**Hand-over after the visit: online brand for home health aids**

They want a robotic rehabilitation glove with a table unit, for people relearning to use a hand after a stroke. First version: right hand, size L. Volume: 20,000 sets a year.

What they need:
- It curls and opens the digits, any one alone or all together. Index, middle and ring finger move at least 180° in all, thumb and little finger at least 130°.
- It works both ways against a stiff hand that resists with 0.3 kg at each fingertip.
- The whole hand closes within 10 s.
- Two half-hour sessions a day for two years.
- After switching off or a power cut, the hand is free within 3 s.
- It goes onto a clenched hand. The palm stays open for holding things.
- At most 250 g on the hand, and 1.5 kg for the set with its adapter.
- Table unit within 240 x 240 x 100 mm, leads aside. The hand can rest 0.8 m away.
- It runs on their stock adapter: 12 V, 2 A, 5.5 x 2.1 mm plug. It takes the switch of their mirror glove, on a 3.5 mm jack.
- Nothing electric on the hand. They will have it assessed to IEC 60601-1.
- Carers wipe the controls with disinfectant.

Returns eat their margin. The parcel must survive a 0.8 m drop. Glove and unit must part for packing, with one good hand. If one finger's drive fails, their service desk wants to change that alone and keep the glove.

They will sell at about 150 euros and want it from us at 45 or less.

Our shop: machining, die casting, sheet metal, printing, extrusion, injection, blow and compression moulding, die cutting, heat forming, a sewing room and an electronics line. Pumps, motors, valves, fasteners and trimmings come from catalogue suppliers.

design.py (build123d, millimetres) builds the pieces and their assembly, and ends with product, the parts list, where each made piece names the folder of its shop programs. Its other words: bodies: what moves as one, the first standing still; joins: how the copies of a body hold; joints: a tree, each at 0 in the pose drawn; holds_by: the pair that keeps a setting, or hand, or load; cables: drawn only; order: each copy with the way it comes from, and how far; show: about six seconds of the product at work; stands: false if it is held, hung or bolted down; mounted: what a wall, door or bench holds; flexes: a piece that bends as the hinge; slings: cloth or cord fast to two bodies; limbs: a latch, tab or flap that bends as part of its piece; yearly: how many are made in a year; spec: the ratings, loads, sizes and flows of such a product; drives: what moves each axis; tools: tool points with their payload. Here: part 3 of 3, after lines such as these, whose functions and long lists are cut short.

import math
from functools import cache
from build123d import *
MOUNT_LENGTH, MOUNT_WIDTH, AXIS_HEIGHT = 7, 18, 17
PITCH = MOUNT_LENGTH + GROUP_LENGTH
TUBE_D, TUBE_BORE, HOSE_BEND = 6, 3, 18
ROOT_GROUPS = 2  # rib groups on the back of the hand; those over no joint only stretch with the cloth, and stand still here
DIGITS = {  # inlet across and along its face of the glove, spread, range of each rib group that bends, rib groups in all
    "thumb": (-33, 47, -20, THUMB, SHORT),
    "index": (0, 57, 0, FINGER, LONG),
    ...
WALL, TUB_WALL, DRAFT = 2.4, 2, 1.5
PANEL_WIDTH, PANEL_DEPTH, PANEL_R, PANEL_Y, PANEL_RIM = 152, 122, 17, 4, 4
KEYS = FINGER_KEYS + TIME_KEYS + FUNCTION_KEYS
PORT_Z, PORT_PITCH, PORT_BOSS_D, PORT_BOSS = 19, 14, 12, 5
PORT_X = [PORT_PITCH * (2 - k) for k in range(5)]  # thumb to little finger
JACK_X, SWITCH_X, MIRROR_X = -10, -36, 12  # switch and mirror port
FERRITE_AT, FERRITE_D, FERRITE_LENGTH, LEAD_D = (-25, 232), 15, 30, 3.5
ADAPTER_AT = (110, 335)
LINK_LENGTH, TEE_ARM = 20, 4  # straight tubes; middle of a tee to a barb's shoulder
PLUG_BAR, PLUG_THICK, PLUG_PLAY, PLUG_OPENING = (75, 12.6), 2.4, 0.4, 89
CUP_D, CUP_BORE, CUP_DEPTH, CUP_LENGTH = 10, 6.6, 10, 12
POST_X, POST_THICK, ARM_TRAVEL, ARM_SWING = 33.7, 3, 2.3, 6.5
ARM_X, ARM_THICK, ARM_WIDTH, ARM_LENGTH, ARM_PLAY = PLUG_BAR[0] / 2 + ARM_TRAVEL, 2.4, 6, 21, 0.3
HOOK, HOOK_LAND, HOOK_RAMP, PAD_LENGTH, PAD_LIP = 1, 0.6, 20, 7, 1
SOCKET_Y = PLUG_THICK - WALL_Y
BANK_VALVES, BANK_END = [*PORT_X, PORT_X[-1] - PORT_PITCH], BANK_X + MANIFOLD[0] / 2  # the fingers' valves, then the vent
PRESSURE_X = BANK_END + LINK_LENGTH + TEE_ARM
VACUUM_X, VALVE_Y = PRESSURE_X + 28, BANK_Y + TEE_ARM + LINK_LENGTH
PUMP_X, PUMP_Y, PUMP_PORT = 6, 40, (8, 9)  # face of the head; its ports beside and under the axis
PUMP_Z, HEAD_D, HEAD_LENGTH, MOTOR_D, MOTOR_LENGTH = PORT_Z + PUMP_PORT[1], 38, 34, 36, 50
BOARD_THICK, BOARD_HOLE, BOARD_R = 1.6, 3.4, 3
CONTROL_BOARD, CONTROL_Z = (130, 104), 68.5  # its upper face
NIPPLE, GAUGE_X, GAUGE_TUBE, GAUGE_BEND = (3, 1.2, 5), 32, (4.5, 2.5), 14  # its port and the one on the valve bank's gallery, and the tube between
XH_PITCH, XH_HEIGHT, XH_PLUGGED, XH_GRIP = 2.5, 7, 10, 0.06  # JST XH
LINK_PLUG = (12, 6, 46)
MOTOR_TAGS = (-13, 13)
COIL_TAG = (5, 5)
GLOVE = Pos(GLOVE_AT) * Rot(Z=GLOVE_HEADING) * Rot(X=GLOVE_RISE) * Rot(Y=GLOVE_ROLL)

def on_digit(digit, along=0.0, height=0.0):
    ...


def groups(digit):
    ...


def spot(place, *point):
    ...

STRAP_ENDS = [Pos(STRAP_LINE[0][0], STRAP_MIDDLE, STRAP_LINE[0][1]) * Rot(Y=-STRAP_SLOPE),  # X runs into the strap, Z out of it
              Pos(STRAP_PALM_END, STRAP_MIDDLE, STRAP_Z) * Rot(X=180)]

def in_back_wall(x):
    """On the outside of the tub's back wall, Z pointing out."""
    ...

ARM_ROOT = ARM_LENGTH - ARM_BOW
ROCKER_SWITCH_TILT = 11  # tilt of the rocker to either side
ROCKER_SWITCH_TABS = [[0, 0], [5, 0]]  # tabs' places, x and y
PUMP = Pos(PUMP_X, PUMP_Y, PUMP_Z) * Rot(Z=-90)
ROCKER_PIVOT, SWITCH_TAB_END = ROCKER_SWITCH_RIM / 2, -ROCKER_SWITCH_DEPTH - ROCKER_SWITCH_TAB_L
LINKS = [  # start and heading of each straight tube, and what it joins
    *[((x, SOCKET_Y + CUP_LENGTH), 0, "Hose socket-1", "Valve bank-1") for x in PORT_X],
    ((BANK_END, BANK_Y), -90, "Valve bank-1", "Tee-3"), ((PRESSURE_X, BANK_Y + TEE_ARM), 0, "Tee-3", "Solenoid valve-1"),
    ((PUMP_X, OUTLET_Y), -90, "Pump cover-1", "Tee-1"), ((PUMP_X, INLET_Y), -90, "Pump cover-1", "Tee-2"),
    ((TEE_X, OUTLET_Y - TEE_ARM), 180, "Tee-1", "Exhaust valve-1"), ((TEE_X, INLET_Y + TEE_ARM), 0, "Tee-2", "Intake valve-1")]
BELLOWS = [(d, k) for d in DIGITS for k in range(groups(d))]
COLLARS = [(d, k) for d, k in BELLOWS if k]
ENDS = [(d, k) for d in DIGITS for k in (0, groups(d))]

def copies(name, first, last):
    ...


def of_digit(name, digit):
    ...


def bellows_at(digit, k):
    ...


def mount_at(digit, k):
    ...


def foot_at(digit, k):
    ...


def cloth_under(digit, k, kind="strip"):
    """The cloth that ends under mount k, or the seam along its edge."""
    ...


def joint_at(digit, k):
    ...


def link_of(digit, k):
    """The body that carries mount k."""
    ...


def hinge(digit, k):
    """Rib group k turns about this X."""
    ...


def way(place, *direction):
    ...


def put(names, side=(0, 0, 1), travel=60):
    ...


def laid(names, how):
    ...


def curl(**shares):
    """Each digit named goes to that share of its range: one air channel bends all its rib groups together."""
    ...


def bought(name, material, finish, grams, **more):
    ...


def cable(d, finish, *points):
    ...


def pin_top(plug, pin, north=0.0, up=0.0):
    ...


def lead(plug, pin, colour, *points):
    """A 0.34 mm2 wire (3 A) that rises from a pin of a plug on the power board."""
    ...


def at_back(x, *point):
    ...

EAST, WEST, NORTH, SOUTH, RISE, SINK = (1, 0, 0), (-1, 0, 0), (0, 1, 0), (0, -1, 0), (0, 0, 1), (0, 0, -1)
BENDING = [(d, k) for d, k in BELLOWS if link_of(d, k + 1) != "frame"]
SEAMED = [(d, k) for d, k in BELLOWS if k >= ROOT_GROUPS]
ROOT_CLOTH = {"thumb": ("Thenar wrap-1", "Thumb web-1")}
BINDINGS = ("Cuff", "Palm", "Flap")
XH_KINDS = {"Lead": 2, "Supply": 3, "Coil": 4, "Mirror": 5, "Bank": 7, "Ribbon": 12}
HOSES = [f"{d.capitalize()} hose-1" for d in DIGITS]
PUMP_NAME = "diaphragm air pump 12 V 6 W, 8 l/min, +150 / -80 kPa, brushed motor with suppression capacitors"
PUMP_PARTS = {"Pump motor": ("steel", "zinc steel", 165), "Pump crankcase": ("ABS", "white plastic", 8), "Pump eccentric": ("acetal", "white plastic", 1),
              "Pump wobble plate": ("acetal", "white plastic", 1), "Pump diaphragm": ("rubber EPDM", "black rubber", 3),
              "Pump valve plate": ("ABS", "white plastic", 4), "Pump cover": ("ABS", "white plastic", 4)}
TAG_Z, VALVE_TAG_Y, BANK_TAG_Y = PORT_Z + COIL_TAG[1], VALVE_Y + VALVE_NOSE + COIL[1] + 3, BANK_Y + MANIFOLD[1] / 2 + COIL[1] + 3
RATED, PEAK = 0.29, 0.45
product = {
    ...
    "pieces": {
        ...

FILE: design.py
        "Back seam": bought("polyester sewing thread, zigzag seam", "fabric", "#e8742a fabric", 0.02),
        "Loop seam": bought("polyester sewing thread, zigzag tack", "fabric", "#d9661a fabric", 0.02),
        **{f"{name} seam": bought("polyester sewing thread, overcast edge", "fabric", "#d9541a fabric", 0.01) for name in ("Web", "Thumb", "Index", "Edge", "Tip", "Pocket")},
        **{f"{name} seam": bought("polyester sewing thread, binding seam", "fabric", "#3a3a42 fabric", 0.03) for name in BINDINGS},
        **{hose[:-2]: bought("ribbon air hose of soft PVC, five tubes 3 x 6, 1 m", "PVC", "black rubber", 23, tube=TUBE_D, flexible=True) for hose in HOSES},
        **{name: bought(PUMP_NAME, *rest) for name, rest in PUMP_PARTS.items()},
        "Valve bank": bought("bank of six miniature 2/2 solenoid air valves 12 V 0.8 W, normally open, with gauge port", "steel", "zinc steel", 114),
        "Solenoid valve": bought("miniature 3/2 solenoid air valve 12 V 0.8 W, normally closed", "steel", "zinc steel", 18),
        "Vacuum solenoid": bought("miniature 3/2 solenoid air valve 12 V 0.8 W, normally open", "steel", "zinc steel", 18),
        "Exhaust valve": bought("air relief valve, opens at +120 kPa, barb for 3 mm tube", "acetal", "white plastic", 2),
        "Intake valve": bought("vacuum relief valve, opens at -75 kPa, barb for 3 mm tube", "acetal", "blue plastic", 2),
        "Tee": bought("barbed tee for 3 mm tube", "acetal", "white plastic", 0.7),
        "Link tube": bought("silicone tube 3 x 6, 20 long", "silicone", "white rubber", 0.5, tube=TUBE_D),
        "Pressure tube": bought("silicone tube 3 x 6, 55 long", "silicone", "white rubber", 1.3, tube=TUBE_D),
        "Vacuum tube": bought("silicone tube 3 x 6, 95 long", "silicone", "white rubber", 2.3, tube=TUBE_D),
        "Return tube": bought("silicone tube 3 x 6, 40 long", "silicone", "white rubber", 1, tube=TUBE_D),
        "O-ring": {"bought": "ORING 4x1.5", "material": "rubber NBR"},
        "Screw": {"bought": "TAPPING 2.9x9.5"},
        "Washer": bought("large or penny washer ISO7093 M3, 9 x 0.8, zinc steel", "mild steel", "zinc steel", 0.35),
        "Foot": {"bought": "FOOT 12x3.5"},
        "Pressure sensor": bought("air pressure sensor XGZP6847A, -100 to +200 kPa, 5 V, analogue, DIP-6", "PBT", "black plastic", 1.2),
        "Gauge tube": bought("silicone tube 2.5 x 4.5, 80 long", "silicone", "white rubber", 1, tube=GAUGE_TUBE[0]),
        "Touch spring": bought("touch key contact spring 9.5 x 14, tinned", "spring steel", "nickel", 0.2),
        "Timer display": bought("LED display 3461AS, four digits, common cathode, 12 pins, 30 x 14, on a spacer", "PBT", "#6f93d8 plastic", 3.5),
        "Timer segments": bought("LED display 3461AS, four digits, common cathode, 12 pins, 30 x 14, on a spacer", "epoxy", "white plastic", 0.5),
        "Digit display": bought("LED display SC39-11, one digit, common cathode, 10 pins, 10 x 13, on a spacer", "PBT", "#6f93d8 plastic", 1.2),
        "Digit segments": bought("LED display SC39-11, one digit, common cathode, 10 pins, 10 x 13, on a spacer", "epoxy", "white plastic", 0.2),
        **{f"{kind} header": bought(f"JST XH header B{ways}B-XH-A, 3 A", "PA66", "white plastic", (ways + 1) / 10) for kind, ways in XH_KINDS.items()},
        **{f"{kind} plug": bought(f"JST XH plug XHP-{ways}, 3 A", "PA66", "white plastic", ways / 10) for kind, ways in XH_KINDS.items()},
        "Switch housing": bought("rectangular rocker switch 15 x 10.5, cut-out 13.5 x 8.5, 1-pole, 3 A", "pa66", "black plastic", 1.4),
        "Switch rocker": bought("rectangular rocker switch 15 x 10.5, cut-out 13.5 x 8.5, 1-pole, 3 A", "pa66", "black plastic", 0.5),
        "Power jack": {"bought": "JACK 5.5x2.1"},
        "Power jack nut": {"bought": "ISO4035 M8x1"},
        "Mirror jack": bought("jack socket 3.5 mm for the mirror glove's switch, panel", "pa66", "black plastic", 1.2,
                              threads=[{"male": True, "d": 6, "pitch": 0.5, "from": [0, 0, 0], "to": [0, 0, 4.5]}]),
        "Mirror jack nut": bought("panel nut M6 x 0.5", "brass", "nickel", 0.4, threads=[{"male": False, "d": 6, "pitch": 0.5, "from": [0, 0, 0], "to": [0, 0, 1.8]}]),
        "Power plug": bought("DC plug 5.5 x 2.1, moulded on the adapter's lead", "PVC", "black plastic", 5),
        "Ferrite": bought("ferrite sleeve, moulded on the adapter's lead", "ferrite", "black plastic", 14),
        "Mains adapter": bought("plug-in power supply 230 V to 12 V, 2 A, 24 W, double insulated", "PC", "black plastic", 125),
    },
    "bodies": {
        "frame": ["Lower shell-1", "Hand wrap-1"],
        "rocker": ["Switch rocker-1"],
        **{link_of(d, k + 1): [mount_at(d, k + 1), foot_at(d, k + 1), bellows_at(d, k), *[of_digit("Finger pocket", d)] * (k == groups(d) - 2),
                               *[cloth_under(d, k + 1)] * ((d, k) in SEAMED), *[cloth_under(d, k + 1, "seam")] * ((d, k) in SEAMED),
                               *[of_digit("Pocket seam", d)] * (k == groups(d) - 1), *["Thumb web-1", "Web seam-1"] * ((d, k) == ("thumb", 1))] for d, k in BENDING},
    },
    "joins": [
        ["Diffuser-1", "Upper shell-1", "glue"], ["Panel-1", "Diffuser-1", "glue"], ["Panel cover-1", "Panel-1", "glue"],
        *[[foot, "Lower shell-1", "glue"] for foot in copies("Foot", 1, 4)],
        ["Pump sleeve-1", "Pump motor-1", "press"], ["Switch housing-1", "Lower shell-1", "snap"], ["Power plug-1", "Power jack-1", "press"],
        ["Hose plug-1", "Hose socket-1", "snap"],
        *[[f"Link tube-{k}", end, "press"] for k, (_, _, *ends) in enumerate(LINKS, 1) for end in ends],
        ["Pressure tube-1", "Tee-1", "press"], ["Pressure tube-1", "Solenoid valve-1", "press"],
        ["Vacuum tube-1", "Tee-2", "press"], ["Vacuum tube-1", "Vacuum solenoid-1", "press"],
        ["Return tube-1", "Tee-3", "press"], ["Return tube-1", "Vacuum solenoid-1", "press"],
        ["Gauge tube-1", "Valve bank-1", "press"], ["Gauge tube-1", "Pressure sensor-1", "press"],
        *[[seal, half, "press"] for seal in copies("O-ring", 1, 5) for half in ("Hose plug-1", "Hose socket-1")],
        # The five tubes are extruded as one ribbon, split at both ends; its webs are left off
        *[[hose, *end] for hose, d in zip(HOSES, DIGITS) for end in (("Hose plug-1", "glue"), (mount_at(d, 0), "press"))],
        *[[part, "Control board-1", "solder"] for part in (*copies("Touch spring", 1, len(KEYS)), "Timer display-1", *copies("Digit display", 1, 2), "Ribbon header-2")],
        *[[part, "Power board-1", "solder"] for part in ("Pressure sensor-1", *[f"{kind} header-1" for kind in XH_KINDS])],
        *[[f"{kind} plug-1", f"{kind} header-1", "press"] for kind in XH_KINDS], ["Ribbon plug-2", "Ribbon header-2", "press"],
        *[[cloth, "Hand wrap-1", "sew"] for cloth in ("Palm wrap-1", "Cuff binding-1", "Glove back-1", "Back seam-1")],
        *[[cloth, "Thenar wrap-1", "sew"] for cloth in ("Thumb wrap-1", "Cuff binding-1", "Thumb web-1", "Back seam-1")],
        *[[seam, "Thumb web-1", "sew"] for seam in ("Back seam-1", "Web seam-1")],
        ["Cuff hooks-1", "Thumb wrap-1", "sew"], ["Hook patch-1", "Thenar wrap-1", "sew"], ["Hook patch-2", "Cuff flap-1", "sew"],
        *[[tape, wrap, "sew"] for tape in ("Cuff binding-1", "Palm binding-1") for wrap in ("Palm wrap-1", "Thumb wrap-1")],
        ["Cuff hooks-1", "Palm wrap-1", "sew"], ["Cuff flap-1", "Cuff hooks-1", "sew"], ["Flap binding-1", "Cuff flap-1", "sew"], ["Loop seam-1", "Hose loop-1", "sew"],
        *[[cloth, "Wrist strap-1", "sew"] for cloth in ("Hose loop-1", *copies("Hook patch", 1, 2), *copies("Box stitch", 1, 2))],
        *[[cloth_under(d, k + 1), other, "sew"] for d, k in SEAMED for other in (foot_at(d, k), cloth_under(d, k + 1, "seam"))],
        *[[of_digit("Finger pocket", d), cloth_under(d, groups(d) - k), "sew"] for d in DIGITS for k in range(3)],
        *[[of_digit("Pocket seam", d), of_digit(cloth, d), "sew"] for d in DIGITS for cloth in ("Finger pocket", "Tip strip")],
        *[[f"{name} seam-1", f"{name} binding-1", "sew"] for name in BINDINGS],
        *[[foot_at(d, k), cloth_under(d, k), "sew"] for d, k in COLLARS + ENDS],
        *[[mount_at(d, k), foot_at(d, k), "snap"] for d, k in COLLARS + ENDS],
        *[[bellows_at(d, k), mount_at(d, m), "snap" if (d, m) in COLLARS else "glue"] for d, k in BELLOWS for m in (k, k + 1)],
    ],
    "joints": [
        *[{"name": joint_at(d, k), "type": "hinge", "on": link_of(d, k), "moves": link_of(d, k + 1),
           "at": list(hinge(d, k).position), "axis": way(hinge(d, k), -1, 0, 0),
           "range": [-3, curl(**{d: 1})[joint_at(d, k)]], "flexes": bellows_at(d, k)} for d, k in BENDING],
        {"name": "power switch", "type": "hinge", "on": "frame", "moves": "rocker", "at": list(at_back(SWITCH_X, 0, 0, ROCKER_PIVOT)),
         "axis": way(in_back_wall(SWITCH_X), 0, 1, 0), "range": [-2 * ROCKER_SWITCH_TILT, 0], "holds_by": ["Switch housing-1", "Switch rocker-1"]},
    ],
    "limbs": [{"name": name, "of": "Hose plug-1", "at": [side * (ARM_X + ARM_THICK / 2), SOCKET_Y + ARM_ROOT, PORT_Z], "axis": [0, 0, -side], "range": [0, ARM_SWING],
               "box": [[min(span), -PAD_LENGTH - 1, -ARM_WIDTH], [max(span), PLUG_THICK + ARM_ROOT, ARM_WIDTH]]}
              for name, side in (("left latch", -1), ("right latch", 1)) for span in [(side * (ARM_X - ARM_PLAY), side * PLUG_OPENING / 2)]],
    "slings": [*[[cloth, "frame", link_of(d, k)] for d, panels in ROOT_CLOTH.items() for k, cloth in enumerate(panels, 1)], ["Glove back-1", "frame", link_of("little", ROOT_GROUPS)],
               *[[seam, "frame", link_of("thumb", ROOT_GROUPS)] for seam in ("Back seam-1", "Web seam-1")],
               *[[cloth_under(d, k + 1, kind), link_of(d, k), link_of(d, k + 1)] for d, k in SEAMED for kind in ("strip", "seam")],
               *[[of_digit(name, d), link_of(d, groups(d) - back), link_of(d, groups(d))] for d in DIGITS for name, back in (("Finger pocket", 2), ("Pocket seam", 1))]],
    "drives": [{"joint": joint_at(d, k), "by": [mount_at(d, k), bellows_at(d, k)], "rated": RATED, "peak": PEAK,
                "speed": curl(**{d: 1})[joint_at(d, k)]} for d, k in BENDING],
    "tools": [{"on": of_digit("Tip cap", d), "at": list(on_digit(d, groups(d) * PITCH).position), "payload_kg": 0.3} for d in DIGITS],
    # Rails: 12 V, 2 A from the mains adapter, through the power jack and the rocker switch to the power board's fuse, then by one diode to the
    #   pump and by another to valves and regulator; 5 V, 0.15 A from that regulator to the pressure sensor and, by the ribbon, to the control board.
    # The rocker is the stop: it cuts pump and valves. The vent on the bank's gallery is shut only while its coil is fed, so the rocker, a power cut and the
    #   panel's stop all open it, and pressure or vacuum leaves all five fingers through their open valves in 1 to 2 s.
    # Pump, 0.5 A (pulses ramp it up): transistor Q1, plug "pump"; stalled it takes 1.8 A, which trips its own resettable fuse F2 (1.5 A).
    # Pressure and vacuum solenoids, 0.07 A each, both on to close the hand and both off to open it: Q2, plug "valves".
    # Five finger valves and the vent, 0.07 A each: Q3 to Q8, plug "bank", with a common plus; once shut, the vent is held by pulses at half voltage.
    # The mirror jack (plug "mirror") and the pressure sensor go by the ribbon to the controller, which stops the pump at the strength that is set,
    #   or if no pressure builds (hose out). Nothing electric goes to the glove.
    "cables": [
        cable(LEAD_D, "black rubber", (at_back(JACK_X, 0, 0, 34), NORTH), ((FERRITE_AT[0], FERRITE_AT[1] - FERRITE_LENGTH / 2 - 9, FERRITE_D / 2), NORTH)),
        cable(LEAD_D, "black rubber", ((FERRITE_AT[0], FERRITE_AT[1] + FERRITE_LENGTH / 2 + 9, FERRITE_D / 2), NORTH), ((FERRITE_AT[0], ADAPTER_AT[1] - 35, 3), NORTH),
              ((FERRITE_AT[0] + 35, ADAPTER_AT[1], 3), EAST), ((ADAPTER_AT[0] - 54, ADAPTER_AT[1], 18), EAST)),
        cable(1.3, "red plastic", (at_back(JACK_X, -2, 0, -13), SOUTH), (at_back(JACK_X, -10, 0, -24), WEST), (at_back(SWITCH_X, *ROCKER_SWITCH_TABS[1], SWITCH_TAB_END), NORTH)),
        lead("supply", 1, "red", (pin_top("supply", 1, 10, 10), NORTH), ((-62, PUMP_Y, 52), NORTH), ((-70, 84, 34), SINK), ((-44, 77, PORT_Z), EAST),
             (at_back(SWITCH_X, *ROCKER_SWITCH_TABS[0], SWITCH_TAB_END), NORTH)),
        lead("supply", 2, "black", (pin_top("supply", 2, 10, 10), NORTH), ((-64, PUMP_Y, 54), NORTH), ((-50, 76, 44), EAST), ((JACK_X + 2, 75, 30), SINK),
             (at_back(JACK_X, 2, 0, -13), NORTH)),
        *[lead("pump", pin, colour, ((-64 - pin, -8 + 2 * pin, 51), WEST), ((-88, -8 + 2 * pin, 40), (-1, 0, -2)), ((-98 + 3 * pin, PUMP_Y - x - 9, PUMP_Z), NORTH),
               (spot(PUMP, x, -HEAD_LENGTH - MOTOR_LENGTH - 5, 0), EAST)) for pin, colour, x in zip((1, 2), ("red", "black"), MOTOR_TAGS)],
        *[lead("valves", pin, "red" if pin in (2, 3) else "black", (pin_top("valves", pin, 7, 7), NORTH), ((x, 2, 40), NORTH), ((x, 10, 32), SINK), ((x, VALVE_TAG_Y, TAG_Z), SOUTH))
          for pin, x in enumerate([middle + side * COIL_TAG[0] for middle in (VACUUM_X, PRESSURE_X) for side in (1, -1)], 1)],

        *[lead("bank", pin, "red" if pin == 1 else "blue", (pin_top("bank", pin, 7, 7), NORTH), (pin_top("bank", pin, 14), SINK), ((x / 2, 0, 28), SOUTH),
               ((x, BANK_TAG_Y, TAG_Z), SOUTH)) for pin, x in enumerate([PORT_X[0] + COIL_TAG[0], *[x - COIL_TAG[0] for x in BANK_VALVES]], 1)],
        *[cable(1.3, "red plastic", ((x + COIL_TAG[0], BANK_TAG_Y, TAG_Z), NORTH), ((x + COIL_TAG[0] - PORT_PITCH / 2, BANK_TAG_Y + 8, TAG_Z - 3), WEST),
                ((x + COIL_TAG[0] - PORT_PITCH, BANK_TAG_Y, TAG_Z), SOUTH)) for x in BANK_VALVES[:-1]],
        *[lead("mirror", pin, "green", (pin_top("mirror", pin, 7, 7), NORTH), ((-16 + x / 2, PUMP_Y, 50), NORTH), ((0, 64 - x / 2, 45), EAST), ((30, 64 - x / 2, 42), EAST),
               ((30, 78 + x / 2, 34), WEST), ((MIRROR_X + x, 74, 26), SINK), (at_back(MIRROR_X, x, 0, -TUB_WALL - 13.5), NORTH)) for pin, x in ((1, 3), (2, -3))],
        # Only the ribbon goes to the upper shell. With its fold it is 170 long, so that the shell stands behind the tub while it is plugged in.
        *[lead("link", pin, "grey", (pin_top("link", pin, -6, 6), SOUTH), (pin_top("link", pin, -28, 6), SOUTH), (pin_top("link", pin, -34, 12), RISE),
               (pin_top("link", pin, -28, 18), NORTH), (pin_top("link", pin, 50, 18), NORTH), ((x, 42, 50), NORTH),
               ((x, PANEL_Y + LINK_PLUG[2], CONTROL_Z - BOARD_THICK - XH_PLUGGED), RISE)) for pin in range(1, 13) for x in [pin_top("link", pin).X]],
    ],
    # What is "threaded" here is, besides the thread, tube that is bent and pushed home at both ends
    "order": [
        put("Lower shell-1"), put(copies("Foot", 1, 4), SINK, 10),
        put(["Switch housing-1", "Switch rocker-1"], way(in_back_wall(0), *RISE), 25),
        put("Power jack-1", way(in_back_wall(0), *RISE), 20), {"put": ["Power jack nut-1"], "path": [way(in_back_wall(0), 0, 0, -14), [0, 0, 40]]},
        {"put": ["Mirror jack-1"], "path": [way(in_back_wall(0), 0, 0, -8), [0, 0, 40]]}, put("Mirror jack nut-1", way(in_back_wall(0), *RISE), 10),
        {"group": "pump", "steps": [put([f"{name}-1" for name in PUMP_PARTS]), put("Pump sleeve-1", WEST), put(copies("Link tube", 8, 9), EAST, 20),
                                    put(copies("Tee", 1, 2), EAST, 20), put("Link tube-10", SOUTH, 20), put("Exhaust valve-1", SOUTH, 20),
                                    put("Link tube-11", NORTH, 20), put("Intake valve-1", NORTH, 20)]},
        put("@pump"), put(copies("Washer", 1, 4)), put(copies("Screw", 1, 4)),
        {"group": "valves", "steps": [put("Valve bank-1"), put(copies("Link tube", 1, 5), SOUTH, 20), put("Hose socket-1", SOUTH, 20), put("Link tube-6", EAST, 20),
                                      put("Tee-3", EAST, 20), put("Link tube-7", NORTH, 40), put("Solenoid valve-1", NORTH, 20)]},
        put("@valves"), put("Vacuum solenoid-1"), laid("Pressure tube-1", "threaded"), laid("Vacuum tube-1", "threaded"), laid("Return tube-1", "threaded"),
        put(["Fixing plate-1", "Valve clamp-1", "Socket cover-1"]), put(copies("Screw", 5, 9)),
        {"group": "control", "steps": [put("Control board-1"), put(copies("Touch spring", 1, len(KEYS))), put(["Timer display-1", "Timer segments-1"]),
                                       *[put([f"Digit display-{k}", f"Digit segments-{k}"]) for k in (1, 2)], put("Ribbon header-2", SINK, 20)]},
        {"group": "power", "steps": [put("Power board-1"), put(["Pressure sensor-1", *[f"{kind} header-1" for kind in XH_KINDS]], RISE, 20)]},
        put("@power"), put(copies("Screw", 14, 17)), put([f"{kind} plug-1" for kind in XH_KINDS]), laid("Gauge tube-1", "threaded"),
        {"group": "top", "steps": [put("Upper shell-1"), put("Diffuser-1"), put("Panel-1"), put("Panel cover-1"), put("@control", SINK),
                                   put(copies("Screw", 10, 13), SINK), put("Ribbon plug-2", SINK)]},
        put("@top"), put(copies("Screw", 18, 21), SINK),
        # The lengths of one bellows, and the fields of one cloth, come together; they are listed one after another
        *[{"group": f"{d} actuator", "steps": [put(mount_at(d, 0)), *[put(bellows_at(d, k), way(on_digit(d), *NORTH), 20) for k in range(groups(d))],
                                               put(mount_at(d, groups(d)), way(on_digit(d), *NORTH), 20)]} for d in DIGITS],
        put("Hand wrap-1"), put("Thenar wrap-1", way(GLOVE, *RISE), 40), put(["Palm wrap-1", "Thumb wrap-1"], way(GLOVE, *SINK), 30),
        *[put(cloth, way(GLOVE, *SINK), 20) for cloth in ("Palm binding-1", "Cuff hooks-1", "Cuff flap-1", "Flap binding-1")], laid("Cuff binding-1", "wound"),
        put("Glove back-1", way(GLOVE, *NORTH), 30), *[put(web, way(on_digit(d), *RISE), 20) for d, (_, web) in ROOT_CLOTH.items()], laid("Back seam-1", "threaded"),
        *[put(cloth_under(d, k + 1), way(on_digit(d), *RISE), 40) for d, k in SEAMED],
        *[put([foot_at(d, k) for k in range(groups(d) + 1)], way(on_digit(d), *RISE), 20) for d in DIGITS],
        *[put(of_digit("Finger pocket", d), way(on_digit(d), *SINK), 20) for d in DIGITS],
        laid(["Web seam-1", *[f"{name} seam-1" for name in BINDINGS], *copies("Pocket seam", 1, 5), *[cloth_under(d, k + 1, "seam") for d, k in SEAMED]], "threaded"),
        *[put(f"@{d} actuator", way(on_digit(d), *RISE)) for d in DIGITS],
        *[put([mount_at(d, k) for k in range(1, groups(d))], way(on_digit(d), *RISE), 40) for d in DIGITS],
        {"group": "plug", "steps": [put("Hose plug-1"), put(copies("O-ring", 1, 5), NORTH, 15)]}, put("@plug", SOUTH, 25), laid(HOSES, "threaded"),
        put("Hook patch-1", way(GLOVE * STRAP_ENDS[0], *RISE), 20), put("Hook patch-2", way(GLOVE * STRAP_ENDS[1], *RISE), 10),
        laid("Wrist strap-1", "wound"), laid("Hose loop-1", "wound"), laid([*copies("Box stitch", 1, 2), "Loop seam-1"], "threaded"),
        put("Power plug-1", way(in_back_wall(0), *RISE), 20), put(["Ferrite-1", "Mains adapter-1"]),
    ],
    "stands": False,
    "mounted": ["Hand wrap-1", "Lower shell-1"],  # neither is bolted down: the wearer's hand holds the glove, and the unit stands on its feet
    "show": [
        {"light": True, "seconds": 0.3},
        {"move": curl(index=0.8, middle=0.8, ring=0.8, little=0.8), "seconds": 2},
        {"move": curl(index=0, middle=0, ring=0, little=0), "seconds": 2},
        {"move": curl(thumb=0.1, index=0.4), "seconds": 0.8},
        {"move": curl(thumb=0, index=0), "seconds": 0.8},
        {"move": curl(thumb=0.84, little=0.96), "seconds": 1.1},
        {"move": curl(thumb=0, little=0), "seconds": 1.1},
    ],
    "spec": {
        "grams": 1300,
        "volts": 12, "watts": 12,
        "loads": [{"in": "Bellows-1", "bar": 1.2}],
        "flows": [{"of": "air", "bar": 1.2, "in": [x, SOCKET_Y + CUP_LENGTH + LINK_LENGTH / 2, PORT_Z],
                   "out": list(on_digit(d, groups(d) * PITCH - MOUNT_LENGTH / 2, AXIS_HEIGHT).position), "bore": 1.4} for d, x in zip(DIGITS, PORT_X)],
    },
}
